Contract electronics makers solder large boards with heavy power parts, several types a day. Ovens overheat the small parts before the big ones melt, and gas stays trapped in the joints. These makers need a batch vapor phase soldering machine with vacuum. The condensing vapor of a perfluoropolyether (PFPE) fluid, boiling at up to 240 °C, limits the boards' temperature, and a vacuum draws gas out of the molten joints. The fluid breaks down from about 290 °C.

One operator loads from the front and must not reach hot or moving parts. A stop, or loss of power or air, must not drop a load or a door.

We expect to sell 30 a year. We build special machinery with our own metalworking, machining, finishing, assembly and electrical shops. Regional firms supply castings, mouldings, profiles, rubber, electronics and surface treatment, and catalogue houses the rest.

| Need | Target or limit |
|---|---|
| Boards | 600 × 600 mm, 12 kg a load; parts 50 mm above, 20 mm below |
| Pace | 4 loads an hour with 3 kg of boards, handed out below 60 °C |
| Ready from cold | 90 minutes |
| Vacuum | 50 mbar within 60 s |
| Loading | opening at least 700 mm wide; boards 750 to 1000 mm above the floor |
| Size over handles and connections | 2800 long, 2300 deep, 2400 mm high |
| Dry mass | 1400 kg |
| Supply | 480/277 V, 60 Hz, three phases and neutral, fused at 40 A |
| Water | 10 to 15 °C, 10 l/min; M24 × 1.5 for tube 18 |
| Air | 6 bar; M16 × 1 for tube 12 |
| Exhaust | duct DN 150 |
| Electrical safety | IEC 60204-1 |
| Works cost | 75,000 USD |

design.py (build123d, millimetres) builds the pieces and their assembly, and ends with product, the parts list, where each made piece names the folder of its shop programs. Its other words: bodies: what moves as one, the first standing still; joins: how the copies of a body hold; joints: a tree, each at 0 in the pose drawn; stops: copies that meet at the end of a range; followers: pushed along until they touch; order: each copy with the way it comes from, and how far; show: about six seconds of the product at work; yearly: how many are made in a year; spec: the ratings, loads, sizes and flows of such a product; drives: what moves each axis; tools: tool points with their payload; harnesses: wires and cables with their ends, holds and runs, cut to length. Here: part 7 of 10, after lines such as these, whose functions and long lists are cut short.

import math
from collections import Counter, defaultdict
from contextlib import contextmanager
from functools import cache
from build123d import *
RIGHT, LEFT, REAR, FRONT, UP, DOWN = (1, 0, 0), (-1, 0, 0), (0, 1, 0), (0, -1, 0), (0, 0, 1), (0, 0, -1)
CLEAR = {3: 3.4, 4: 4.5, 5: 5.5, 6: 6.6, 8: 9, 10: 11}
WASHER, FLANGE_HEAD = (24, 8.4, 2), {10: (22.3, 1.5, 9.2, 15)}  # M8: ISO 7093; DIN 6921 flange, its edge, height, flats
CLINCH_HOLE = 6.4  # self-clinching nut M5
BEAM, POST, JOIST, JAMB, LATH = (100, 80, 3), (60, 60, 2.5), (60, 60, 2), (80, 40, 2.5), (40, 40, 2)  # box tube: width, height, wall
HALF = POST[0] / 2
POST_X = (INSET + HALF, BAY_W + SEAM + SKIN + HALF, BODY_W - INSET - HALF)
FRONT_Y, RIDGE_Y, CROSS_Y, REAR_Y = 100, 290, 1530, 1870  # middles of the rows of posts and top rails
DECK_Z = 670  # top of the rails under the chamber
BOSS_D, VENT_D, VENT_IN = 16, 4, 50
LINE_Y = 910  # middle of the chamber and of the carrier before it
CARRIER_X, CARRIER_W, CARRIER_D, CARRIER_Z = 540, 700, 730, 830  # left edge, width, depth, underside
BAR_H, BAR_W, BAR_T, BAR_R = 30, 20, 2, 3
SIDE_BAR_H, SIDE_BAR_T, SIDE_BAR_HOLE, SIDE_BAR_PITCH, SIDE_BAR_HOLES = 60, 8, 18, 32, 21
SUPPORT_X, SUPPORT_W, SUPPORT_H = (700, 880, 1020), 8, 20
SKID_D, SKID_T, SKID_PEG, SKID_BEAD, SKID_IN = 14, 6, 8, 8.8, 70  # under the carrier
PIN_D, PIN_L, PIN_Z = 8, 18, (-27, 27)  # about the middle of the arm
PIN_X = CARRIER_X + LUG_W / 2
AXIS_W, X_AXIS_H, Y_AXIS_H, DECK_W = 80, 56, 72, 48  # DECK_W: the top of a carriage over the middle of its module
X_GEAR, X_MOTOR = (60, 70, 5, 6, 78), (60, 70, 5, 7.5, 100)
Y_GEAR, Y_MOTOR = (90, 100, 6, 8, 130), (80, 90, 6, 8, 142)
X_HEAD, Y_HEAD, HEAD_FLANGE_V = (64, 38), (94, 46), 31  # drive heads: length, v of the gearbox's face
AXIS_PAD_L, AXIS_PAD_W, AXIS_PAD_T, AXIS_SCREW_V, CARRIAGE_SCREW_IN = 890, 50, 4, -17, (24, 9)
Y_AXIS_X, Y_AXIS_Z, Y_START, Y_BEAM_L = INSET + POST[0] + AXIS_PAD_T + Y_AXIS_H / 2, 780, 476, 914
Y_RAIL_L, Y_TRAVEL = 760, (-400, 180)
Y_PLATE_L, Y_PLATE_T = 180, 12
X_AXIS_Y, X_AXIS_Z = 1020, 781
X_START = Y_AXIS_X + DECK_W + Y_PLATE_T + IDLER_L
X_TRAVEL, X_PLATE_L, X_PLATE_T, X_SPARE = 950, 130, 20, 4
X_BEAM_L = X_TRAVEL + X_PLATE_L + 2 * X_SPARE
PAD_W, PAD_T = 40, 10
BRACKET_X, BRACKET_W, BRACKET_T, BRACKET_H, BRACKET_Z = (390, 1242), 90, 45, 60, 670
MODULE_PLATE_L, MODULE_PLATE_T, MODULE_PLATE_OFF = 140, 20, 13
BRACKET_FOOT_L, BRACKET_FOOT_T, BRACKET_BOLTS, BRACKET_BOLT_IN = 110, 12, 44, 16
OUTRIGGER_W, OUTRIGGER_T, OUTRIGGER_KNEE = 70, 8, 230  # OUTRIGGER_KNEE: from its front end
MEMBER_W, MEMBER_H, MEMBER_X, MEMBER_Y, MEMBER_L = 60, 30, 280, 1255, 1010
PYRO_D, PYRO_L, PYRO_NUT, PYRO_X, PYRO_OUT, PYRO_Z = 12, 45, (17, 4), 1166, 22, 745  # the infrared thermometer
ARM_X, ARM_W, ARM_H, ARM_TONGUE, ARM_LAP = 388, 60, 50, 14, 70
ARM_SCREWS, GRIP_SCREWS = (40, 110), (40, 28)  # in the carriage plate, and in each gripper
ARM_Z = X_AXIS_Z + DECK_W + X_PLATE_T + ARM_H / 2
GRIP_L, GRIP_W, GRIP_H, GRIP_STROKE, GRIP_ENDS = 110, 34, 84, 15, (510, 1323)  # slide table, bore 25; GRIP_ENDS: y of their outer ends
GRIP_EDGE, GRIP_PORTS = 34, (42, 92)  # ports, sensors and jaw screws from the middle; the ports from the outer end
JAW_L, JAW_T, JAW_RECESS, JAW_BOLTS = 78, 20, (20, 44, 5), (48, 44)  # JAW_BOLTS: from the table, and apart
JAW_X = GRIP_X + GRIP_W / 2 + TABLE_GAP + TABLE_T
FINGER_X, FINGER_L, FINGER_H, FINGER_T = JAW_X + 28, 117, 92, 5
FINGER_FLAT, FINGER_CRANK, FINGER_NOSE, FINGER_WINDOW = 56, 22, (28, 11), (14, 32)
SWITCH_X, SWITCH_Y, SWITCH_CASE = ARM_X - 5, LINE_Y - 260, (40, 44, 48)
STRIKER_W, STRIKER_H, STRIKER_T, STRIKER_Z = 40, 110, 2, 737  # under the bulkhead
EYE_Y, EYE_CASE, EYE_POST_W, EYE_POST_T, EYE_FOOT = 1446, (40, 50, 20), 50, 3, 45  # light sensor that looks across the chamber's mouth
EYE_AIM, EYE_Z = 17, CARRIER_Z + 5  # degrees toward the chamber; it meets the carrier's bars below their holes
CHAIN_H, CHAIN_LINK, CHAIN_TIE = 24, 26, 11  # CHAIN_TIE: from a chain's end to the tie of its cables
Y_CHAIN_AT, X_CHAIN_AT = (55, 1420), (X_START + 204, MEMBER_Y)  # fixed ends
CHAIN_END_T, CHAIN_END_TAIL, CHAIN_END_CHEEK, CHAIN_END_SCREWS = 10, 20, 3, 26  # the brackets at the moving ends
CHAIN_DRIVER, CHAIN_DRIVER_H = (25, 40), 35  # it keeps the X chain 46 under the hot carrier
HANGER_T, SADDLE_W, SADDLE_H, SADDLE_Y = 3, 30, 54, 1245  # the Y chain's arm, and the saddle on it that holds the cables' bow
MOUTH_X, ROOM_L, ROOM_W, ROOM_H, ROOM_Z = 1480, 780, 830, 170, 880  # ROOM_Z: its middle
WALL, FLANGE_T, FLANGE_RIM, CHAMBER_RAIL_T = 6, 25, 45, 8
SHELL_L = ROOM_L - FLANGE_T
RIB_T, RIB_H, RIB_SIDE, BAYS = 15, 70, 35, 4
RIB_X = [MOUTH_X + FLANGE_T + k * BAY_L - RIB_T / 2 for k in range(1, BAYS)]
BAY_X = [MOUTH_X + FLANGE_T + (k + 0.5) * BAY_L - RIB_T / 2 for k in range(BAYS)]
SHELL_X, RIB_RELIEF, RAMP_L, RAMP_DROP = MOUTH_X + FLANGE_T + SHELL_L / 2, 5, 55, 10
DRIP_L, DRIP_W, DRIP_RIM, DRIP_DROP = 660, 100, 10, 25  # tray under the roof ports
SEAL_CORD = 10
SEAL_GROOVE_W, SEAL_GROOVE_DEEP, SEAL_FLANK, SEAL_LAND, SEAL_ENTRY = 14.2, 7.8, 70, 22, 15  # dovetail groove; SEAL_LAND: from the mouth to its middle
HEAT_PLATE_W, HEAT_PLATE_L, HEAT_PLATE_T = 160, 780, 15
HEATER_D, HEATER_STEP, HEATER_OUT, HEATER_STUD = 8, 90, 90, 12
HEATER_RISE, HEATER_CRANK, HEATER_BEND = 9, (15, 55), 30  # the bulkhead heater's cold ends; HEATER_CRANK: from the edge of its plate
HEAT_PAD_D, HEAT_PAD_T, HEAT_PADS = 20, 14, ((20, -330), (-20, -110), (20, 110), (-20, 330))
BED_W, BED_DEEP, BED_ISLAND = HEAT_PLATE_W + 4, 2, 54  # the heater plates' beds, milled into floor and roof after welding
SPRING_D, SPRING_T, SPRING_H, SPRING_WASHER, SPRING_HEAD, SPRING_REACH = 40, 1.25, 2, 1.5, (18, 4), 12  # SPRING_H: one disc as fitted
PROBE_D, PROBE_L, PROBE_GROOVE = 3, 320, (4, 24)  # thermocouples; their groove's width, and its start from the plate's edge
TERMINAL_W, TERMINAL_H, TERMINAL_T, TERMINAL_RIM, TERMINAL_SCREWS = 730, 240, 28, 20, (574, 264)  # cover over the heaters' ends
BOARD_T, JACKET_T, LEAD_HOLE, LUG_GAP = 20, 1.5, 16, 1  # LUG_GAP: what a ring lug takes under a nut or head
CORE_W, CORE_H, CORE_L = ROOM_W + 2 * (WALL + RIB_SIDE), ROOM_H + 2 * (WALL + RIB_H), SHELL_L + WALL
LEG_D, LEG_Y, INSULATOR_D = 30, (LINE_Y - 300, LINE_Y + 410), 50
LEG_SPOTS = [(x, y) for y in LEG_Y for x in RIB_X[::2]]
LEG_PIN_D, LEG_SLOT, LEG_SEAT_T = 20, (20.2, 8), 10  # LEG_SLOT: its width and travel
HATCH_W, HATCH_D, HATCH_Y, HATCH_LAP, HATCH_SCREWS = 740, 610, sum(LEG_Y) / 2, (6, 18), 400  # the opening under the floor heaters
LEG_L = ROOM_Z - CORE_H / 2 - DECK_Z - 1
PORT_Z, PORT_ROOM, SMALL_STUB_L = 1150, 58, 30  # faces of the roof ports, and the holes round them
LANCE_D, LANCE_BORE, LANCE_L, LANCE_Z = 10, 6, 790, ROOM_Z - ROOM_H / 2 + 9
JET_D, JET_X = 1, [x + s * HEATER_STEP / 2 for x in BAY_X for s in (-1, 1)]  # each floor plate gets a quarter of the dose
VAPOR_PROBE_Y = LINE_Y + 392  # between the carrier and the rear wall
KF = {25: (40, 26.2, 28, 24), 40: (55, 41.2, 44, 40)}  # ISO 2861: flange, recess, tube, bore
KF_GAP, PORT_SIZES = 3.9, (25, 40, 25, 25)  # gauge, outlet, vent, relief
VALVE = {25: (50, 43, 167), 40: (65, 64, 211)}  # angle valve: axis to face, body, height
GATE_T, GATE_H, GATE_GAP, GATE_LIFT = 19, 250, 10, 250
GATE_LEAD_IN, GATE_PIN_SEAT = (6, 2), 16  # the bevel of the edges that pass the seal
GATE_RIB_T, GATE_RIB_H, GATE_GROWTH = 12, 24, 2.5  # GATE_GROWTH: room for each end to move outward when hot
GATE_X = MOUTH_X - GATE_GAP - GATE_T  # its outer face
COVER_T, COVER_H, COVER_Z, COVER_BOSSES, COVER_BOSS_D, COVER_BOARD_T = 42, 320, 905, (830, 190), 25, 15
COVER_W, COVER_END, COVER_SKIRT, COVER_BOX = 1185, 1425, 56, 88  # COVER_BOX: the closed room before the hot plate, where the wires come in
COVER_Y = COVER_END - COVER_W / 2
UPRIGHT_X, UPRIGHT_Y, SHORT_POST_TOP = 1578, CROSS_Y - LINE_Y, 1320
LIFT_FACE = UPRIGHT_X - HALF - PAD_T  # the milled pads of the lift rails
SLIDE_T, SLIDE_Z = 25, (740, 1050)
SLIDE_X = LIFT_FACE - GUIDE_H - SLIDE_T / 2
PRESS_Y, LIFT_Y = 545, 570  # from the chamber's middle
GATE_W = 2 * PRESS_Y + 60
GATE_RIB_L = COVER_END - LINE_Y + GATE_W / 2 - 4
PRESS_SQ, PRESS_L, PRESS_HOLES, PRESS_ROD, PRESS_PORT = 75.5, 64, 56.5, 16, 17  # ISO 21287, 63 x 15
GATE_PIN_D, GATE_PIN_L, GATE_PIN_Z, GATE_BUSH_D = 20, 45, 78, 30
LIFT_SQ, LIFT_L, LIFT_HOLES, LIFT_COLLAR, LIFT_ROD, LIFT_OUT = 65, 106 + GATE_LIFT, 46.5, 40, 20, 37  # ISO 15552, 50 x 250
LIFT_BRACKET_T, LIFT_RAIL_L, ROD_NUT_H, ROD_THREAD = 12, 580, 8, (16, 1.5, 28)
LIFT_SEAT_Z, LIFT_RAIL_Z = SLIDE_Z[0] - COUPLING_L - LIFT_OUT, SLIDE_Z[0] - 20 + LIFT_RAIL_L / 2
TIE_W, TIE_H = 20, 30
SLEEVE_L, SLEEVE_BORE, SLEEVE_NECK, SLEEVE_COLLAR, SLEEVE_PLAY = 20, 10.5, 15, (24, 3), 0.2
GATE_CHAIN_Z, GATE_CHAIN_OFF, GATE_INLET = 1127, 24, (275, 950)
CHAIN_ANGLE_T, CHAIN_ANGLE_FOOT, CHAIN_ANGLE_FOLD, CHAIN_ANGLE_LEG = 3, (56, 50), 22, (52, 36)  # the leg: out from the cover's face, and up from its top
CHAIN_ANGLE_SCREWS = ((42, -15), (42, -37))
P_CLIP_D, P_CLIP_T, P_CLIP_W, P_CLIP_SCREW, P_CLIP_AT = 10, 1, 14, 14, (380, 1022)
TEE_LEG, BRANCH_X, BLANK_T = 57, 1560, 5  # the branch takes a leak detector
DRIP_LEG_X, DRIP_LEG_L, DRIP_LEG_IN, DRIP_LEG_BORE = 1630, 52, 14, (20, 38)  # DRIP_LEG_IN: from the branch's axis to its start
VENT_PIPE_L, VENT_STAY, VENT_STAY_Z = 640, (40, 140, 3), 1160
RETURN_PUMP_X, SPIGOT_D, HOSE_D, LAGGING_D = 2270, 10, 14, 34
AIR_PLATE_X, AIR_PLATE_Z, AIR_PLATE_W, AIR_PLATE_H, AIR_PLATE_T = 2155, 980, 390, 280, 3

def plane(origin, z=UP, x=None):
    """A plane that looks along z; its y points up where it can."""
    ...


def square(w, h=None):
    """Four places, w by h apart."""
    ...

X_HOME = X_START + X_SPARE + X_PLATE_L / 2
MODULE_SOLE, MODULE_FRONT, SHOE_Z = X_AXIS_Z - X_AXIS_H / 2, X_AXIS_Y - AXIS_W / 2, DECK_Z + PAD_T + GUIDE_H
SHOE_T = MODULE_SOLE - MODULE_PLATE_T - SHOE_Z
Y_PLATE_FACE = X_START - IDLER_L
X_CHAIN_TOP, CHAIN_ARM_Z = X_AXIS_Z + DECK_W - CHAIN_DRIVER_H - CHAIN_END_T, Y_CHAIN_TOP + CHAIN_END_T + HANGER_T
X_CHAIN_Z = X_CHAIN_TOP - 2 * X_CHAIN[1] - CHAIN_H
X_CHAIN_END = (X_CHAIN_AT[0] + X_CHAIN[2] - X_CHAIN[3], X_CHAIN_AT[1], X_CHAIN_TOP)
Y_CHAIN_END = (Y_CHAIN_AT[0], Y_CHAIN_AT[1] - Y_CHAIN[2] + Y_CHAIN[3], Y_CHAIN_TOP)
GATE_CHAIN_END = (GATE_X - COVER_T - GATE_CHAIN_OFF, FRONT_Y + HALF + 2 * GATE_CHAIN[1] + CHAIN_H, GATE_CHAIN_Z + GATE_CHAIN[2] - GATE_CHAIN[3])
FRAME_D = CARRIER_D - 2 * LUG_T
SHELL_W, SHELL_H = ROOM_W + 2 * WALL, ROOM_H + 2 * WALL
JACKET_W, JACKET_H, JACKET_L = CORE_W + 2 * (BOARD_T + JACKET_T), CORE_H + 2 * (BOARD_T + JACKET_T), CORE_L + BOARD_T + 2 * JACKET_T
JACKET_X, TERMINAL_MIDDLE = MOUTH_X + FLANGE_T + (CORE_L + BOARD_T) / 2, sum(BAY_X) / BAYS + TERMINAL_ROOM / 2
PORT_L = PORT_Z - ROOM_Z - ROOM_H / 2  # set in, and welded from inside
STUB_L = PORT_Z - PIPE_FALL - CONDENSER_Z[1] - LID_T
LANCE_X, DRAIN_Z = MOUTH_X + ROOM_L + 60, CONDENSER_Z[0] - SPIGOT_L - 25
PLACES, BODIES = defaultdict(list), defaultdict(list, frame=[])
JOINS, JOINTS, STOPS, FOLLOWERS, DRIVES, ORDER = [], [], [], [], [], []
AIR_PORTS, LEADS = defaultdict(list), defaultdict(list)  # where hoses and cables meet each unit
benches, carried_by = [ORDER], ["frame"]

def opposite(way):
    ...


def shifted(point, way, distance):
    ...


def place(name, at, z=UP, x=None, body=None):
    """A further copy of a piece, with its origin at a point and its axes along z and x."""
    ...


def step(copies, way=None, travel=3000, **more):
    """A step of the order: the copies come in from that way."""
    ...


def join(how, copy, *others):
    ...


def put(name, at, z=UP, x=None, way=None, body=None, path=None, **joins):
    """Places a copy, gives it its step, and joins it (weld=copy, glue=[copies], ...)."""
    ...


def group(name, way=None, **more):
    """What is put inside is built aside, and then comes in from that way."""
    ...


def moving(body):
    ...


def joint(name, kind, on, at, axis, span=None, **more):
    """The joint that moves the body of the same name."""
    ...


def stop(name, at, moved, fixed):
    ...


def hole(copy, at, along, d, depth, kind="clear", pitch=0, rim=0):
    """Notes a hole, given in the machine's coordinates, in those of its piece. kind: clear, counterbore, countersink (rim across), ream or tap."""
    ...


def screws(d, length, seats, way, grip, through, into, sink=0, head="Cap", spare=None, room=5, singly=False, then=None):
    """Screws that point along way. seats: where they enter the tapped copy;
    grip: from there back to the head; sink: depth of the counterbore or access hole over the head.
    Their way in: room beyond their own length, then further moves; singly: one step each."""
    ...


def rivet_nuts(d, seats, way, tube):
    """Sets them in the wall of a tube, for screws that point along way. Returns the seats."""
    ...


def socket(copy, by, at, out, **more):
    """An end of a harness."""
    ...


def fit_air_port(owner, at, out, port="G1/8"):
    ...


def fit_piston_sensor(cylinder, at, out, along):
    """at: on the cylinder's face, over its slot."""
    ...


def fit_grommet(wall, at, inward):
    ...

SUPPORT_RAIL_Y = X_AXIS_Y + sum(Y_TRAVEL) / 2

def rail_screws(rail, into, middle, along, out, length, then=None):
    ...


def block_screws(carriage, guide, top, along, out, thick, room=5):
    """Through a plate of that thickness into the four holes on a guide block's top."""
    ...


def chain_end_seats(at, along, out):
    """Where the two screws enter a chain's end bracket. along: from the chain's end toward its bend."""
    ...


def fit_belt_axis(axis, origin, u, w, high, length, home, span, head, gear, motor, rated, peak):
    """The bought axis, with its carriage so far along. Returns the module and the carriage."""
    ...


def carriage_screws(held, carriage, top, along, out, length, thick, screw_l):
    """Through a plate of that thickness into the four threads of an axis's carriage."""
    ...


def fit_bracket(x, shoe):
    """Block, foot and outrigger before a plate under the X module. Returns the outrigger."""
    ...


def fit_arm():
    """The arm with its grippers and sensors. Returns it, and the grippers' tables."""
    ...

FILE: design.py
def fit_jaw(name, slide, way):
    """Each plate lies on the front of its jaw, where a spanner reaches its bolts from the window."""
    inner = LINE_Y + way[1] * (CARRIER_D / 2 + 1 + FINGER_CRANK)
    face, away = inner + FINGER_T * (way is REAR), [[0, 0, 300], [-1500, 0, 0]]
    with moving(name):
        jaw = put("Jaw", (JAW_X + JAW_L / 2, face + JAW_T, ARM_Z), FRONT, RIGHT, path=[[10, 0, 0], *away])
        screws(6, 40, [(JAW_X, face + JAW_T / 2, ARM_Z + s * GRIP_EDGE) for s in (-1, 1)], LEFT, 31, jaw, slide, JAW_L - 31, spare=1)
        with group(f"{name} plate", path=[[0, -20, 0], *away]):
            finger = put("Jaw plate", (FINGER_X, inner, ARM_Z), way, RIGHT)
            for z in PIN_Z:
                root = (PIN_X, inner + way[1] * (FINGER_T - FINGER_CRANK), ARM_Z + z)
                hole(finger, root, opposite(way), PIN_D, FINGER_T, "ream")
                put("Jaw pin", root, opposite(way), way=opposite(way), weld=finger)
        seats = [(JAW_X + JAW_BOLTS[0], face, ARM_Z + s * JAW_BOLTS[1] / 2) for s in (-1, 1)]
        step([place("Washer", shifted(seat, FRONT, FINGER_T), FRONT) for seat in seats], FRONT, 10)
        screws(8, 20, seats, REAR, FINGER_T + WASHER[2], finger, jaw, head="Hex", spare=FINGER_T + WASHER[2])


def fit_carrier():
    """Returns its support bars."""
    middle, z, side = CARRIER_X + CARRIER_W / 2, CARRIER_Z + BAR_H / 2, (FRAME_D - BAR_W) / 2
    front = put("Carrier end bar", (middle, LINE_Y - side, z))
    sides = [put("Carrier side bar", shifted((middle, LINE_Y, CARRIER_Z + SIDE_BAR_H / 2), way, CARRIER_W / 2 - SIDE_BAR_T), way, way=way, weld=front) for way in (LEFT, RIGHT)]
    ends, bars = [front, put("Carrier end bar", (middle, LINE_Y + side, z), way=REAR, weld=sides)], []
    for end, y, way in zip(ends, (LINE_Y - FRAME_D / 2, LINE_Y + CARRIER_D / 2), (FRONT, REAR)):
        put("Carrier lug", (PIN_X, y, ARM_Z), FRONT, way=way, weld=[end, sides[0]])
    hole(front, (PIN_X, LINE_Y - FRAME_D / 2, ARM_Z + PIN_Z[0]), REAR, PIN_D + 1, BAR_W)  # for the lower pin's nose
    for end, s in zip(ends, (-1, 1)):
        for x in (CARRIER_X + SKID_IN, CARRIER_X + CARRIER_W - SKID_IN):
            hole(end, (x, LINE_Y + s * side, CARRIER_Z), UP, SKID_PEG, BAR_T)
            put("Carrier skid", (x, LINE_Y + s * side, CARRIER_Z - SKID_T), way=DOWN, snap=end)
    for x in SUPPORT_X:
        bars.append(place("Support bar", (x - SUPPORT_W / 2, LINE_Y, CARRIER_Z + BAR_H), RIGHT))
        step(bars[-1:], UP, turn={"at": [x, LINE_Y, CARRIER_Z], "axis": list(UP), "angle": 21})
        screws(4, 8, [(x, LINE_Y + s * side, CARRIER_Z + BAR_H + 6) for s in (-1, 1)], DOWN, 2, [], bars[-1], spare=0)
    return bars


EYE_WAY = tuple(Vector(FRONT).rotate(Axis.Z, EYE_AIM))


def fit_mouth_sensor(rail):
    eye, foot, across = (POST_X[1], EYE_Y, EYE_Z), (POST_X[1], EYE_Y, DECK_Z), Vector(RIGHT).rotate(Axis.Z, EYE_AIM)
    with group("mouth sensor", path=[[0, 0, 20], [-400, 0, 0], [0, 0, 2000]]):
        stand = put("Sensor stand", foot, x=across)
        sensor = put("Mouth sensor", eye, EYE_WAY, way=EYE_WAY)
        screws(4, 12, [shifted(eye, way, EYE_CASE[1] / 2 - 8) for way in (UP, DOWN)], EYE_WAY, EYE_POST_T, stand, sensor)
    screws(4, 8, [shifted(shifted(foot, EYE_WAY, 17 - EYE_FOOT), across, s * 12) for s in (-1, 1)], DOWN, EYE_POST_T, stand, rail)
    LEADS[sensor].append(socket(sensor, "lead", shifted(shifted(eye, EYE_WAY, EYE_CASE[2] / 2), DOWN, EYE_CASE[1] / 2), DOWN))


def fit_handling(f):
    joint("y axis", "slide", "frame", (Y_AXIS_X + DECK_W, X_AXIS_Y, Y_AXIS_Z), REAR, Y_TRAVEL)
    joint("x axis", "slide", "y axis", (X_HOME, X_AXIS_Y, X_AXIS_Z + DECK_W), RIGHT, (0, X_TRAVEL), after={"bulkhead lift": GATE_LIFT})
    with group("y unit", path=[[150, 0, 0], [0, 0, 200], [-1000, 0, 0]]):
        y_module, y_carriage = fit_belt_axis("Y", (Y_AXIS_X, Y_START, Y_AXIS_Z), REAR, RIGHT, Y_AXIS_H, Y_BEAM_L, X_AXIS_Y - Y_START, Y_TRAVEL, Y_HEAD, Y_GEAR, Y_MOTOR, 480, 1000)
    screws(6, 16, [(Y_AXIS_X - Y_AXIS_H / 2, Y_START + u, Y_AXIS_Z + AXIS_SCREW_V) for u in range(60, Y_BEAM_L, 200)], RIGHT, POST[2] + AXIS_PAD_T, [f["axis"], f["axis pad"]], y_module, POST[0] - POST[2])
    pad_top = (POST_X[1], SUPPORT_RAIL_Y, DECK_Z + PAD_T)
    aside = [[0, 0, 5], [-400, 0, 0], [0, 0, 400], [0, -2000, 0]]
    rail = put("Y rail", pad_top, x=REAR, path=aside)
    rail_screws(rail, f["pad"], pad_top, REAR, UP, Y_RAIL_L)
    chain = put("Y chain", (*Y_CHAIN_AT, Y_AXIS_Z + HALF), x=FRONT, way=LEFT)
    screws(4, 8, [(Y_CHAIN_AT[0] + s, Y_CHAIN_AT[1] - CHAIN_LINK / 2, Y_AXIS_Z + HALF) for s in (-8, 8)], DOWN, 2, chain, f["axis"], room=CHAIN_H)

    with moving("y axis"):
        runner = put("Guide block", (POST_X[1], X_AXIS_Y, pad_top[2]), x=REAR, path=[[0, 310, 0], *aside])
        shoe = put("Support shoe", (POST_X[1], X_AXIS_Y, SHOE_Z), path=aside)
        block_screws(shoe, runner, (POST_X[1], X_AXIS_Y, SHOE_Z), REAR, UP, SHOE_T, 250)
        with group("x unit", path=[[2, 0, 0], [0, 0, 450], [-2000, 0, 0]]):
            x_module, x_carriage = fit_belt_axis("X", (X_START, X_AXIS_Y, X_AXIS_Z), RIGHT, UP, X_AXIS_H, X_BEAM_L, X_HOME - X_START, (0, X_TRAVEL), X_HEAD, X_GEAR, X_MOTOR, 255, 760)
            y_plate = put("Y carriage plate", (Y_PLATE_FACE - Y_PLATE_T, X_AXIS_Y, Y_AXIS_Z), RIGHT, way=LEFT)
            screws(6, 16, [(Y_PLATE_FACE, X_AXIS_Y + v, X_AXIS_Z + w) for v, w in square(56, 36)], RIGHT, 5, y_plate, x_module, Y_PLATE_T - 5)
        carriage_screws(y_plate, y_carriage, (Y_AXIS_X + DECK_W, X_AXIS_Y, Y_AXIS_Z), REAR, RIGHT, Y_PLATE_L, Y_PLATE_T, 16)
        outriggers, forward = [], [[0, -200, 0], [0, 0, 400], [-2000, 0, 0]]
        for x in BRACKET_X:
            packer = put("Module plate", (x + MODULE_PLATE_OFF, X_AXIS_Y, SHOE_Z + SHOE_T), path=forward)
            lower = shoe if x > PYRO_X else put("Bracket plate", (x, X_AXIS_Y, SHOE_Z), path=forward)
            screws(6, 40, [(x + a, X_AXIS_Y + b, MODULE_SOLE) for a, b in square(60, 30)[::2]], UP, 30, [lower, packer], x_module, SHOE_T + MODULE_PLATE_T - 30)
            outriggers.append(fit_bracket(x, lower))
        with group("cross member", path=[[0, 0, 600], [-2000, 0, 0]]):
            member = put("Cross member", (MEMBER_X, MEMBER_Y, X_CHAIN_Z - MEMBER_H / 2))
            chain = put("X chain", (*X_CHAIN_AT, X_CHAIN_Z), way=UP)
            screws(4, 12, [(X_CHAIN_AT[0] + k * CHAIN_LINK, MEMBER_Y, X_CHAIN_Z) for k in (0.5, 1.5)], DOWN, 2, chain, member, room=CHAIN_H)
        for x, outrigger in zip(BRACKET_X, outriggers):
            screws(6, 20, [(x + s * BRACKET_BOLTS / 2, MEMBER_Y, X_CHAIN_Z - MEMBER_H) for s in (-1, 1)], UP, OUTRIGGER_T, outrigger, member)
        bracket = put("Chain end", Y_CHAIN_END, UP, FRONT, path=[[0, 0, 50], [-1000, 0, 0]])
        with group("chain arm", path=[[0, 0, 300], [-1000, 0, 0]]):
            lead = put("Chain arm", (Y_PLATE_FACE + HANGER_T, X_AXIS_Y + 50, CHAIN_ARM_Z))
            put("Cable saddle", (Y_CHAIN_AT[0], SADDLE_Y, CHAIN_ARM_Z), way=UP, weld=lead)
        screws(5, 12, chain_end_seats(Y_CHAIN_END, FRONT, UP), DOWN, HANGER_T, lead, bracket, spare=1)
        screws(5, 12, [(Y_PLATE_FACE, X_AXIS_Y + y, Y_AXIS_Z + 10) for y in (60, 77)], LEFT, HANGER_T, lead, y_plate)

    with moving("x axis"):
        deck = X_AXIS_Z + DECK_W
        bracket = put("Chain end", X_CHAIN_END, way=UP)
        driver = put("Chain driver", (X_CHAIN_END[0] + CHAIN_LINK / 2, X_CHAIN_END[1], deck - CHAIN_DRIVER_H), way=UP)
        x_plate = put("X carriage plate", (X_HOME, X_AXIS_Y, deck), way=UP)
        screws(5, 50, chain_end_seats(X_CHAIN_END, RIGHT, UP), DOWN, 41, [x_plate, driver], bracket, X_PLATE_T + CHAIN_DRIVER_H - 41, spare=1)
        carriage_screws(x_plate, x_carriage, (X_HOME, X_AXIS_Y, deck), RIGHT, UP, X_PLATE_L, X_PLATE_T, 25)
        with group("arm", UP):
            arm, slides = fit_arm()
        screws(6, 40, [(ARM_X + x, X_AXIS_Y + y, deck + X_PLATE_T) for x, y in square(*ARM_SCREWS)], DOWN, 28, arm, x_plate, ARM_H - 28)
        fit_jaw("rear gripper", slides["rear gripper"], REAR)
        with moving("carrier"), group("carrier", path=[[0, -20, 0], [0, 0, 150], [0, -2000, 0]]):
            bars = fit_carrier()
        joint("carrier", "slide", "x axis", (PIN_X, LINE_Y, ARM_Z), RIGHT, (0, X_TRAVEL), comes_out=True, after={"front gripper": GRIP_STROKE, "rear gripper": GRIP_STROKE, "bulkhead lift": GATE_LIFT})
        fit_jaw("front gripper", slides["front gripper"], FRONT)
    fit_mouth_sensor(f["deck"])
    return bars


# ---------------- Chamber, bulkhead and vacuum line


def spring_screws(seats, way, grip, into, room=5):
    """Screws whose disc springs keep their force through heat, and let what they hold slide. seats: where they enter the tapped copies."""
    for seat, copy in zip(seats, into):
        hole(copy, seat, way, 8, HEAT_PAD_T, "tap")
    step([place("Spring screw", shifted(seat, way, -grip), opposite(way)) for seat in seats], opposite(way), SPRING_REACH + room)


def pad_places(at, out, z=0):
    own = plane(at, out, Vector(FRONT).cross(Vector(out)))
    return [tuple(own.from_local_coords((x, y, z))) for x, y in HEAT_PADS]


def fit_heater_pads(wall, at, out):
    pads = [place("Heater pad", spot, out) for spot in pad_places(at, out)]
    step(pads, out)
    join("weld", wall, *pads)
    return pads, at, out


def fit_heater_plate(pads, at, out):
    """A heater, with its terminals to the front, under a plate that screws draw onto the wall. Every plate has a cut-out, and one of each zone the thermocouple."""
    heater, slab = (put(name, at, out, Vector(FRONT).cross(Vector(out)), out) for name in ("Bulkhead heater" if out == LEFT else "Heater", "Heater plate"))
    spring_screws(pad_places(at, out, HEAT_PAD_T), opposite(out), HEAT_PLATE_T - HEAT_PAD_T, pads)
    across, zone = Vector(FRONT).cross(Vector(out)), {DOWN: "FLOOR", UP: "ROOF", LEFT: "GATE"}[out]
    edge = Vector(shifted(at, FRONT, HEAT_PLATE_L / 2))
    for s in (-1, 1):
        stud = edge + Vector(FRONT) * HEATER_OUT + Vector(out) * (HEATER_D / 2 + HEATER_RISE * (zone == "GATE")) + across * s * HEATER_STEP / 2
        LEADS[zone].append(socket(heater, "ring M4", stud, UP if stud.Z < ROOM_Z else DOWN, row=FRONT, after=slab if zone == "GATE" else "@upper jacket"))
    seat = shifted(shifted(edge - across * 10, out, HEAT_PLATE_T), REAR, 28)
    hole(slab, seat, opposite(out), 4, 7.5, "tap")
    cutout = put("Thermal cutout", seat, out, way=out)
    LEADS[f"{zone} cutouts"].append(socket(cutout, "screw", shifted(shifted(seat, out, 7), FRONT, 8), FRONT, row=tuple(across), pitch=5, after=cutout))
    if at[0] in (GATE_X, BAY_X[1]):
        well = shifted(edge, out, HEAT_PLATE_T / 2)
        hole(slab, well, REAR, 6, 12, "tap")
        hole(slab, well, REAR, PROBE_D + 0.2, PROBE_GROOVE[1])
        LEADS[f"{zone} sensors"].append(socket(put("Thermocouple", well, FRONT, way=FRONT), "lead", shifted(well, FRONT, 30), FRONT))
        screws(4, 8, [shifted(seat, across, 20)], opposite(out), LUG_GAP, [], slab)  # earth
        LEADS[f"{zone} sensors"].append(socket(slab, "ring M4", shifted(seat, across, 20), FRONT, row=out, after=BODIES[carried_by[-1]][-1]))

def fit_chamber(f):
    """Returns its roof ports, its flange and its injection valve."""
    x0, floor_z, roof_z = MOUTH_X + FLANGE_T, ROOM_Z - SHELL_H / 2, ROOM_Z + SHELL_H / 2
    middle = SHELL_X
    for x, y in LEG_SPOTS:
        put("Insulator", (x, y, DECK_Z + LEG_SEAT_T), path=[[0, 0, 100], [1500, 0, 0]])
    with group("chamber", path=[[0, 0, 35], [1500, 0, 0]]):
        floor = put("Chamber floor", (middle, LINE_Y, floor_z))
        for s in (-1, 1):
            put("Chamber rail", (MOUTH_X + 5, LINE_Y + s * (FRAME_D - BAR_W) / 2 + 4, floor_z + WALL), FRONT, way=UP, weld=floor)
        sides = [put("Chamber side", (middle, LINE_Y + way[1] * ROOM_W / 2, ROOM_Z), way, way=UP, weld=floor) for way in (FRONT, REAR)]
        with group("chamber roof", UP):
            top, ports = put("Chamber roof", (middle, LINE_Y, roof_z - WALL)), []
            for x, size in zip(BAY_X, PORT_SIZES):
                hole(top, (x, LINE_Y, roof_z + BED_DEEP), DOWN, KF[size][2], WALL + BED_DEEP)
                tube = put("Port tube" if size == 40 else "Small port tube", (x, LINE_Y, roof_z - WALL), way=UP, weld=top)
                ports.append(put("Weld flange" if size == 40 else "Small weld flange", (x, LINE_Y, PORT_Z), way=UP, weld=tube))
            put("Drip tray", (middle, LINE_Y, roof_z - WALL - DRIP_DROP), DOWN, way=DOWN, weld=top)
        join("weld", top, *sides)
        shell = [floor, top, *sides]
        mouth = put("Chamber flange", (MOUTH_X, LINE_Y, ROOM_Z), RIGHT, way=LEFT, weld=shell)
        ribs = {DOWN: [put("Chamber rib", (x - RIB_T / 2, LINE_Y, ROOM_Z), RIGHT, FRONT, (0, -1, -1), weld=[floor, sides[0]]) for x in RIB_X]}
        ribs[UP] = [put("Chamber rib", (x - RIB_T / 2, LINE_Y, ROOM_Z), RIGHT, REAR, (0, 1, 1), weld=[top, sides[1], other]) for x, other in zip(RIB_X, ribs[DOWN])]
        back = put("Chamber back", (x0 + SHELL_L, LINE_Y, ROOM_Z), RIGHT, way=RIGHT, weld=shell)
        hole(back, (x0 + SHELL_L, LINE_Y, LANCE_Z), RIGHT, LANCE_D, WALL)
        lance = put("Lance", (LANCE_X, LINE_Y, LANCE_Z), LEFT, way=RIGHT, weld=back)
        put("Lance plug", (LANCE_X - LANCE_L, LINE_Y, LANCE_Z), RIGHT, way=LEFT, weld=lance)
        for x in JET_X:
            hole(lance, (x, LINE_Y - LANCE_D / 2, LANCE_Z), REAR, JET_D, LANCE_D)
        well = (x0 + CORE_L, VAPOR_PROBE_Y, ROOM_Z)
        hole(back, well, LEFT, WALL, WALL)
        hole(put("Cover boss", well, RIGHT, way=RIGHT, weld=back), well, RIGHT, PROBE_D + 1, COVER_T)
        legs = {way: [put(name, (x, y, ROOM_Z + way[2] * CORE_H / 2), way, way=way, weld=rib) for (x, y), rib in zip(LEG_SPOTS, ribs[way][::2] * 2)] for name, way in (("Chamber leg", DOWN), ("Lifting boss", UP))}
        for spot in [fit_heater_pads(wall, (x, LINE_Y, z), way) for wall, z, way in ((floor, floor_z, DOWN), (top, roof_z, UP)) for x in BAY_X]:
            fit_heater_plate(*spot)

        boards = {way: put(name, (JACKET_X, LINE_Y, ROOM_Z + way[2] * CORE_H / 2), way, way=way) for name, way in (("Floor board", DOWN), ("Roof board", UP))}
        end = put("Back board", (x0 + CORE_L, LINE_Y, ROOM_Z), RIGHT, way=RIGHT, glue=boards[DOWN])  # refractory cement; the roof board lifts off with the upper jacket
        hole(end, (x0 + CORE_L, LINE_Y, LANCE_Z), RIGHT, LANCE_D + 6, BOARD_T)
        hole(end, well, RIGHT, COVER_BOSS_D + 6, BOARD_T)
        for name, way in (("Side board", REAR), ("Terminal board", FRONT)):
            front = put(name, (JACKET_X, LINE_Y + way[1] * CORE_W / 2, ROOM_Z), way, way=way, glue=boards[DOWN])
        for s in (-1, 1):
            leads = [(x + side * HEATER_STEP / 2, HEATER_D / 2) for x in BAY_X for side in (-1, 1)] + [(x, HEAT_PLATE_T + 2) for x in BAY_X]
            for x, z in leads:
                hole(front, (x, LINE_Y - CORE_W / 2, ROOM_Z + s * (SHELL_H / 2 + z)), FRONT, LEAD_HOLE, BOARD_T)
        jackets, nuts, face = {}, [], LINE_Y - JACKET_W / 2
        seats = [(TERMINAL_MIDDLE + x, face + JACKET_T, ROOM_Z + z) for x, z in square(*TERMINAL_SCREWS)]
        for name, way, pair in (("Lower jacket", DOWN, seats[:2]), ("Upper jacket", UP, seats[2:])):
            with group(name.lower(), way):
                jackets[way] = put(name, (JACKET_X, LINE_Y, ROOM_Z + way[2] * JACKET_H / 2), way)
                for seat in pair:
                    hole(jackets[way], seat, FRONT, CLINCH_HOLE, JACKET_T)
                    nuts.append(place("Clinch nut", seat, REAR))
                step(nuts[-2:], REAR, 20)
                join("press", jackets[way], *nuts[-2:])
        sole = ROOM_Z - JACKET_H / 2
        with group("heater hatch", DOWN):
            hatch = put("Heater hatch", (middle, HATCH_Y, sole), DOWN)
            put("Hatch board", (middle, HATCH_Y, sole), way=UP, glue=hatch)
        spots = [(middle + x, HATCH_Y + y, sole) for x, y in square(HATCH_SCREWS, HATCH_D + HATCH_LAP[1])]
        screws(5, 13, spots, UP, JACKET_T, hatch, jackets[DOWN], head="Tapping")
        with group("terminal cover", FRONT):
            lid = put("Terminal cover", (TERMINAL_MIDDLE, face, ROOM_Z), FRONT)
            for name, x, way in (("Terminal cover end", JACKET_T - TERMINAL_W / 2, LEFT), ("Terminal cover inlet", TERMINAL_W / 2, RIGHT)):
                inlet = put(name, (TERMINAL_MIDDLE + x, face, ROOM_Z), LEFT, DOWN, way, weld=lid)
            fit_grommet(inlet, (TERMINAL_MIDDLE + x, face - (TERMINAL_T - JACKET_T) / 2, ROOM_Z), LEFT)
        for seat in seats:
            hole(lid, seat, FRONT, CLEAR[5], 2 * JACKET_T)
        screws(5, 12, seats, REAR, 2 * JACKET_T, [], [])
        for way, board in boards.items():
            for x, y in LEG_SPOTS:
                hole(board, (x, y, ROOM_Z + way[2] * CORE_H / 2), way, LEG_D + 0.5, BOARD_T)
        for x in BAY_X:
            for cover in (boards[UP], jackets[UP]):
                hole(cover, (x, LINE_Y, ROOM_Z + CORE_H / 2), UP, PORT_ROOM, BOARD_T + JACKET_T)
        screws(8, 20, [(x, y, ROOM_Z + JACKET_H / 2 - JACKET_T) for x, y in LEG_SPOTS], DOWN, JACKET_T, jackets[UP], legs[UP], head="Hex", spare=BOARD_T + JACKET_T - 20)
        probe = put("Thermocouple", shifted(well, RIGHT, COVER_T - JACKET_T), RIGHT, way=RIGHT)
        LEADS["vapor"].append(socket(probe, "lead", shifted(well, RIGHT, COVER_T - JACKET_T + 30), RIGHT))
        put("Door seal", (MOUTH_X + SEAL_GROOVE_DEEP - SEAL_CORD / 2, LINE_Y, ROOM_Z), RIGHT, way=LEFT, press=mouth)  # pressed through the neck of its dovetail groove
        valve = put("Fluid valve", (LANCE_X - 10, LINE_Y, LANCE_Z), RIGHT, way=RIGHT, crimp=lance)  # its nut swages the ferrules onto the tube
    for k, (x, y) in enumerate(LEG_SPOTS):
        hole(jackets[DOWN], (x, y, sole), UP, LEG_PIN_D + 3, JACKET_T)
        hole(f["chamber"][k // 2], (x, y, DECK_Z - POST[2]), UP, 8 + LEG_SLOT[1], POST[2])
        hole(f["chamber"][k // 2], (x, y, DECK_Z - POST[1]), UP, SPRING_D + 2, POST[2])
    spring_screws([(x, y, ROOM_Z - CORE_H / 2 - LEG_L) for x, y in LEG_SPOTS], UP, POST[2] + 1, legs[DOWN], POST[1] + 5)
    return ports, mouth, valve


def fit_bulkhead(f, mouth):
    face, near, far, inner = LIFT_FACE, SLIDE_X - SLIDE_T / 2, SLIDE_X + SLIDE_T / 2, GATE_X + GATE_T
    joint("bulkhead lift", "slide", "frame", (SLIDE_X, LINE_Y, ROOM_Z), UP, (0, GATE_LIFT))
    joint("bulkhead press", "slide", "bulkhead lift", (GATE_X, LINE_Y, ROOM_Z), RIGHT, (0, GATE_GAP))
    slides, lifts, presses, block_z = [], [], [], (SLIDE_Z[0] + 40, SLIDE_Z[1] - 40)
    for s, name, pad, bracket in zip((-1, 1), ("Front slide", "Rear slide"), f["lift pads"], f["lift"]):
        y, press_y, lift_y = (LINE_Y + s * offset for offset in (UPRIGHT_Y, PRESS_Y, LIFT_Y))
        seat = (SLIDE_X, lift_y, LIFT_SEAT_Z)
        lifts.append([place("Lift cylinder", seat, x=(0, -s, 0)), place("Lift rod", seat, body="bulkhead lift")])
        step(lifts[-1], path=[[0, 0, -80], [0, s * 1000, 0]])
        screws(8, 25, [(SLIDE_X + a, lift_y + b, seat[2]) for a, b in square(LIFT_HOLES)], DOWN, LIFT_BRACKET_T, bracket, lifts[-1][0], spare=3, room=100)
        for port_z, sensor_z in ((-16.5, -55), (16.5 - LIFT_L, 55 - LIFT_L)):
            fit_air_port(lifts[-1][0], (SLIDE_X, lift_y - s * LIFT_SQ / 2, LIFT_SEAT_Z + port_z), (0, -s, 0), "G1/4")
            if s > 0:
                fit_piston_sensor(lifts[-1][0], (SLIDE_X, lift_y - LIFT_SQ / 2 + 2, LIFT_SEAT_Z + sensor_z), FRONT, UP)
        step([place("Rod coupling", shifted(seat, UP, LIFT_OUT), body="bulkhead lift")], UP, 50)
        rail_at = (face, y, LIFT_RAIL_Z)
        out = [[0, -100, 0], [-2000, 0, 0]]
        rail = put("Lift rail", rail_at, LEFT, UP, path=[[-100, 0, 0], [0, 0, 100], *out])
        rail_screws(rail, pad, rail_at, UP, LEFT, LIFT_RAIL_L, [[-70, 0, 0], [0, 0, 100], *out])
        with moving("bulkhead lift"):
            guides = [put("Guide block", (face, y, z), LEFT, UP, path=[[0, 0, 1360 - z], [0, s * 1000, 0]]) for z in block_z]
            with group(name.lower(), path=[[0, 0, 310], [-53, 0, 0], *out]):
                slides.append(put(name, (near, press_y, ROOM_Z), RIGHT))
                hole(slides[-1], (near, press_y, ROOM_Z), RIGHT, PRESS_ROD + 2, SLIDE_T)
                hole(slides[-1], (SLIDE_X, lift_y, SLIDE_Z[0]), UP, ROD_THREAD[0], ROD_THREAD[2], "tap", ROD_THREAD[1])
                for z in (-GATE_PIN_Z, GATE_PIN_Z):
                    put("Slide bush", (near, press_y + s * GATE_GROWTH / 2, ROOM_Z + z), RIGHT, REAR, LEFT, press=slides[-1])
                presses.append([place("Press cylinder", (far, press_y, ROOM_Z), LEFT, REAR), place("Press rod", (inner + SLEEVE_L, press_y, ROOM_Z), RIGHT, body="bulkhead press")])
                step(presses[-1], RIGHT)
                screws(8, 25, [(far, press_y + a, ROOM_Z + b) for a, b in square(PRESS_HOLES)], RIGHT, SLIDE_T - 14, slides[-1], presses[-1][0], 14, spare=2)
                for x in (far + 9, far + PRESS_L - 9):
                    fit_air_port(presses[-1][0], (x, press_y - s * PRESS_PORT, ROOM_Z + PRESS_SQ / 2), UP)
                fit_piston_sensor(presses[-1][0], (far + PRESS_L / 2 + s * GATE_GAP / 2, press_y, ROOM_Z - PRESS_SQ / 2), DOWN, RIGHT)  # in front for open, at the rear for shut
            for guide, z in zip(guides, block_z):
                block_screws(slides[-1], guide, (far, y, z), UP, LEFT, SLIDE_T)

    with moving("bulkhead press"):
        cover_x, rib_y, away = GATE_X - COVER_T, LINE_Y + (GATE_RIB_L - GATE_W) / 2, [[-360, 0, 0], [0, -60, 0], [0, 0, 300], [-2000, 0, 0]]
        step([place("Rod sleeve", (inner, LINE_Y + s * PRESS_Y, ROOM_Z), RIGHT) for s in (-1, 1)], LEFT, 60)
        with group("bulkhead", path=away):
            gate = put("Bulkhead", (inner, LINE_Y, ROOM_Z), LEFT)
            for s in (-1, 1):
                put("Bulkhead rib", (GATE_X - GATE_RIB_H / 2, rib_y, ROOM_Z + s * (GATE_H / 2 - 3)), (0, 0, -s), REAR, LEFT, weld=gate)
            spots = [(LINE_Y + y, ROOM_Z + z) for y, z in square(*COVER_BOSSES)]
            bosses = [put("Cover boss", (GATE_X, *spot), LEFT, way=LEFT, weld=gate) for spot in spots]
            fit_heater_plate(*fit_heater_pads(gate, (GATE_X, LINE_Y, ROOM_Z), LEFT))
            for root in [(inner, LINE_Y + y, ROOM_Z + z) for y, z in square(2 * PRESS_Y, 2 * GATE_PIN_Z)]:
                hole(gate, root, LEFT, GATE_PIN_SEAT, GATE_T, "ream")
                put("Bulkhead pin", root, RIGHT, way=RIGHT, weld=gate)
        for s, (_, rod) in zip((-1, 1), presses):
            hole(gate, (GATE_X, LINE_Y + s * (PRESS_Y - GATE_GROWTH / 2), ROOM_Z), RIGHT, SLEEVE_NECK + GATE_GROWTH + 0.5, GATE_T)
            screws(10, 55, [(inner + SLEEVE_L, LINE_Y + s * PRESS_Y, ROOM_Z)], RIGHT, GATE_T + SLEEVE_PLAY + SLEEVE_L, [], rod, head="Flange", spare=1)
        board = put("Bulkhead board", (cover_x + JACKET_T, rib_y, COVER_Z), RIGHT, path=away)
        with group("bulkhead cover", path=away):
            cover = put("Bulkhead cover", (cover_x, COVER_Y, COVER_Z), LEFT)
            put("Cover back", (cover_x + COVER_SKIRT, COVER_END - COVER_W + JACKET_T + COVER_BOX / 2, COVER_Z), LEFT, way=RIGHT, weld=cover)
            put("Striker", (cover_x, SWITCH_Y, STRIKER_Z), LEFT, way=LEFT, weld=cover)
            corner = (cover_x, GATE_CHAIN_END[1] + CHAIN_END_T, COVER_Z + COVER_H / 2)
            nut, top_nuts = (cover_x + JACKET_T, P_CLIP_AT[0], P_CLIP_AT[1] - P_CLIP_SCREW), [tuple(Vector(corner) + Vector(*spot, -JACKET_T)) for spot in CHAIN_ANGLE_SCREWS]
            for seat, inward in zip((nut, *top_nuts), (RIGHT, DOWN, DOWN)):
                hole(cover, seat, opposite(inward), CLINCH_HOLE, JACKET_T)
                put("Clinch nut", seat, inward, path=[shifted((0, 0, 0), inward, 10), [500, 0, 0]], press=cover)
            hole(board, nut, RIGHT, BOSS_D + 2, COVER_BOARD_T)
            screws(5, 12, [nut], RIGHT, JACKET_T + 2 * P_CLIP_T, put("Cable clip", (cover_x, *P_CLIP_AT), LEFT, REAR, LEFT), [])
            fit_grommet(cover, (cover_x, *GATE_INLET), RIGHT)
        for spot in spots:
            hole(board, (cover_x, *spot), RIGHT, BOSS_D + 4, COVER_T)
            hole(cover, (cover_x, *spot), RIGHT, 8, JACKET_T)  # wide, for the plate to grow
        screws(6, 10, [(cover_x + JACKET_T, *spot) for spot in spots], RIGHT, JACKET_T, [], bosses, head="Button", then=away)
        with group("chain angle", path=away):
            angle, link = put("Chain angle", corner), shifted(GATE_CHAIN_END, LEFT, GATE_GAP / 2)
            screws(5, 12, chain_end_seats(link, UP, REAR), FRONT, CHAIN_ANGLE_T, angle, put("Chain end", link, REAR, UP, FRONT), spare=1)
        screws(5, 12, top_nuts, DOWN, JACKET_T + CHAIN_ANGLE_T, angle, [])
    with moving("bulkhead lift"):
        tie_x = MOUTH_X + 2 + TIE_W / 2
        tie = put("Tie bar", (tie_x, LINE_Y, SLIDE_Z[1]), way=FRONT)
        for s, slide in zip((-1, 1), slides):
            screws(6, 40, [(tie_x, LINE_Y + s * y, SLIDE_Z[1]) for y in (PRESS_Y - 20, LIFT_Y)], DOWN, TIE_H - 7, tie, slide, 7)
    root = (GATE_CHAIN_END[0], FRONT_Y + HALF, GATE_CHAIN_Z)
    seats = rivet_nuts(6, [shifted(root, UP, k * CHAIN_LINK) for k in (0.5, 1.5)], FRONT, f["column"][0])
    screws(6, 16, seats, FRONT, 2, put("Bulkhead chain", root, REAR, UP, path=[[0, 0, 40], [0, 5, 0], [-2000, 0, 0]]), [], head="Button", room=CHAIN_H)
    stop("bulkhead press", GATE_GAP, gate, mouth)
    DRIVES.append({"joint": "bulkhead lift", "by": lifts[0], "rated": 1650, "peak": 2350, "speed": 120, "brake": True})  # both cylinders' force; the brake is their check valves
    DRIVES.append({"joint": "bulkhead press", "by": presses[0], "rated": 3000, "peak": 3360, "speed": 10, "brake": True})  # both cylinders' force; the brake is their check valves


def flange_joint(size, fixed, at, way):
    """Lays the centring ring on the copy's face; the function returned shuts the clamp over the next flange."""
    middle = shifted(at, way, KF_GAP / 2)
    step([place("Centring ring" if size == 40 else "Small centring ring", middle, way)], way, 40)

    def shut(other, lugs):
        for half, side in (("bolt", 1), ("nut", -1)):  # one hinged clamp, swung shut and drawn tight by its wing nut
            clamp = place(f"{'Clamp' if size == 40 else 'Small clamp'} {half} half", middle, way, lugs)
            step([clamp], tuple(Vector(way).cross(Vector(lugs)) * side), 40)
            join("clamp", clamp, fixed, other)
        return other

    return shut


def fit_spigot(wall, at, out, thick):
    hole(wall, at, out, SPIGOT_D, thick)
    return put("Spigot", at, out, way=out, weld=wall)


def fit_vapor_pipe(hose_end, at):
    """Returns its far flange, and that flange's face."""
    shut, face = flange_joint(40, hose_end, at, REAR), shifted(at, REAR, KF_GAP)
    _, y, z = middle = shifted(face, REAR, STUB_L + TEE_LEG)
    end, port, drip = shifted(middle, REAR, TEE_LEG + PORT_L), (BRANCH_X, y, z), (DRIP_LEG_X, y, z - DRIP_LEG_IN)
    with group("vapor pipe", path=[[0, 20, 0], [400, 0, 0], [0, 1000, 0]]):
        tee = put("Weld tee", middle, REAR, LEFT)
        pipe, branch = (put(name, shifted(middle, way, TEE_LEG), way, way=way, weld=tee) for name, way in (("Port tube", REAR), ("Branch pipe", LEFT)))
        near, far, side = (put("Weld flange", spot, way, way=way, weld=on) for spot, way, on in ((face, FRONT, tee), (end, REAR, pipe), (port, LEFT, branch)))
        hole(branch, shifted(drip, DOWN, DRIP_LEG_IN), UP, KF[25][2], DRIP_LEG_IN)
        put("Drip leg", drip, DOWN, way=DOWN, weld=branch)
        flange_joint(40, side, port, LEFT)(put("Blank flange", shifted(port, LEFT, KF_GAP), RIGHT, way=LEFT), UP)
    shut(near, UP)
    return far, end


def fit_vent_line(panel):
    at = (BAY_X[2], LINE_Y + VALVE[25][0], PORT_Z + KF_GAP + VALVE[25][0])
    shut, start, face = flange_joint(25, "Vent valve-1", at, REAR), shifted(at, REAR, KF_GAP + SMALL_STUB_L), CROSS_Y + HALF + AIR_PLATE_T
    with group("vent line", REAR):
        pipe = put("Vent pipe", start, REAR)
        stay = put("Vent stay", (at[0], face, VENT_STAY_Z), REAR, way=REAR, weld=pipe)
        hole(stay, (at[0], face, at[2]), REAR, KF[25][2], VENT_STAY[2])
        end = shifted(start, REAR, VENT_PIPE_L + SMALL_STUB_L)
        near, far = (put("Small weld flange", spot, way, way=way, weld=pipe) for spot, way in ((shifted(at, REAR, KF_GAP), FRONT), (end, REAR)))
        flange_joint(25, far, end, REAR)(put("Vent filter", shifted(end, REAR, KF_GAP), REAR, way=REAR), UP)
    shut(near, RIGHT)
    screws(4, 8, [(at[0] + s * VENT_STAY[0] / 4, face, VENT_STAY_Z - VENT_STAY[1] / 2 + 12) for s in (-1, 1)], FRONT, VENT_STAY[2], stay, panel)
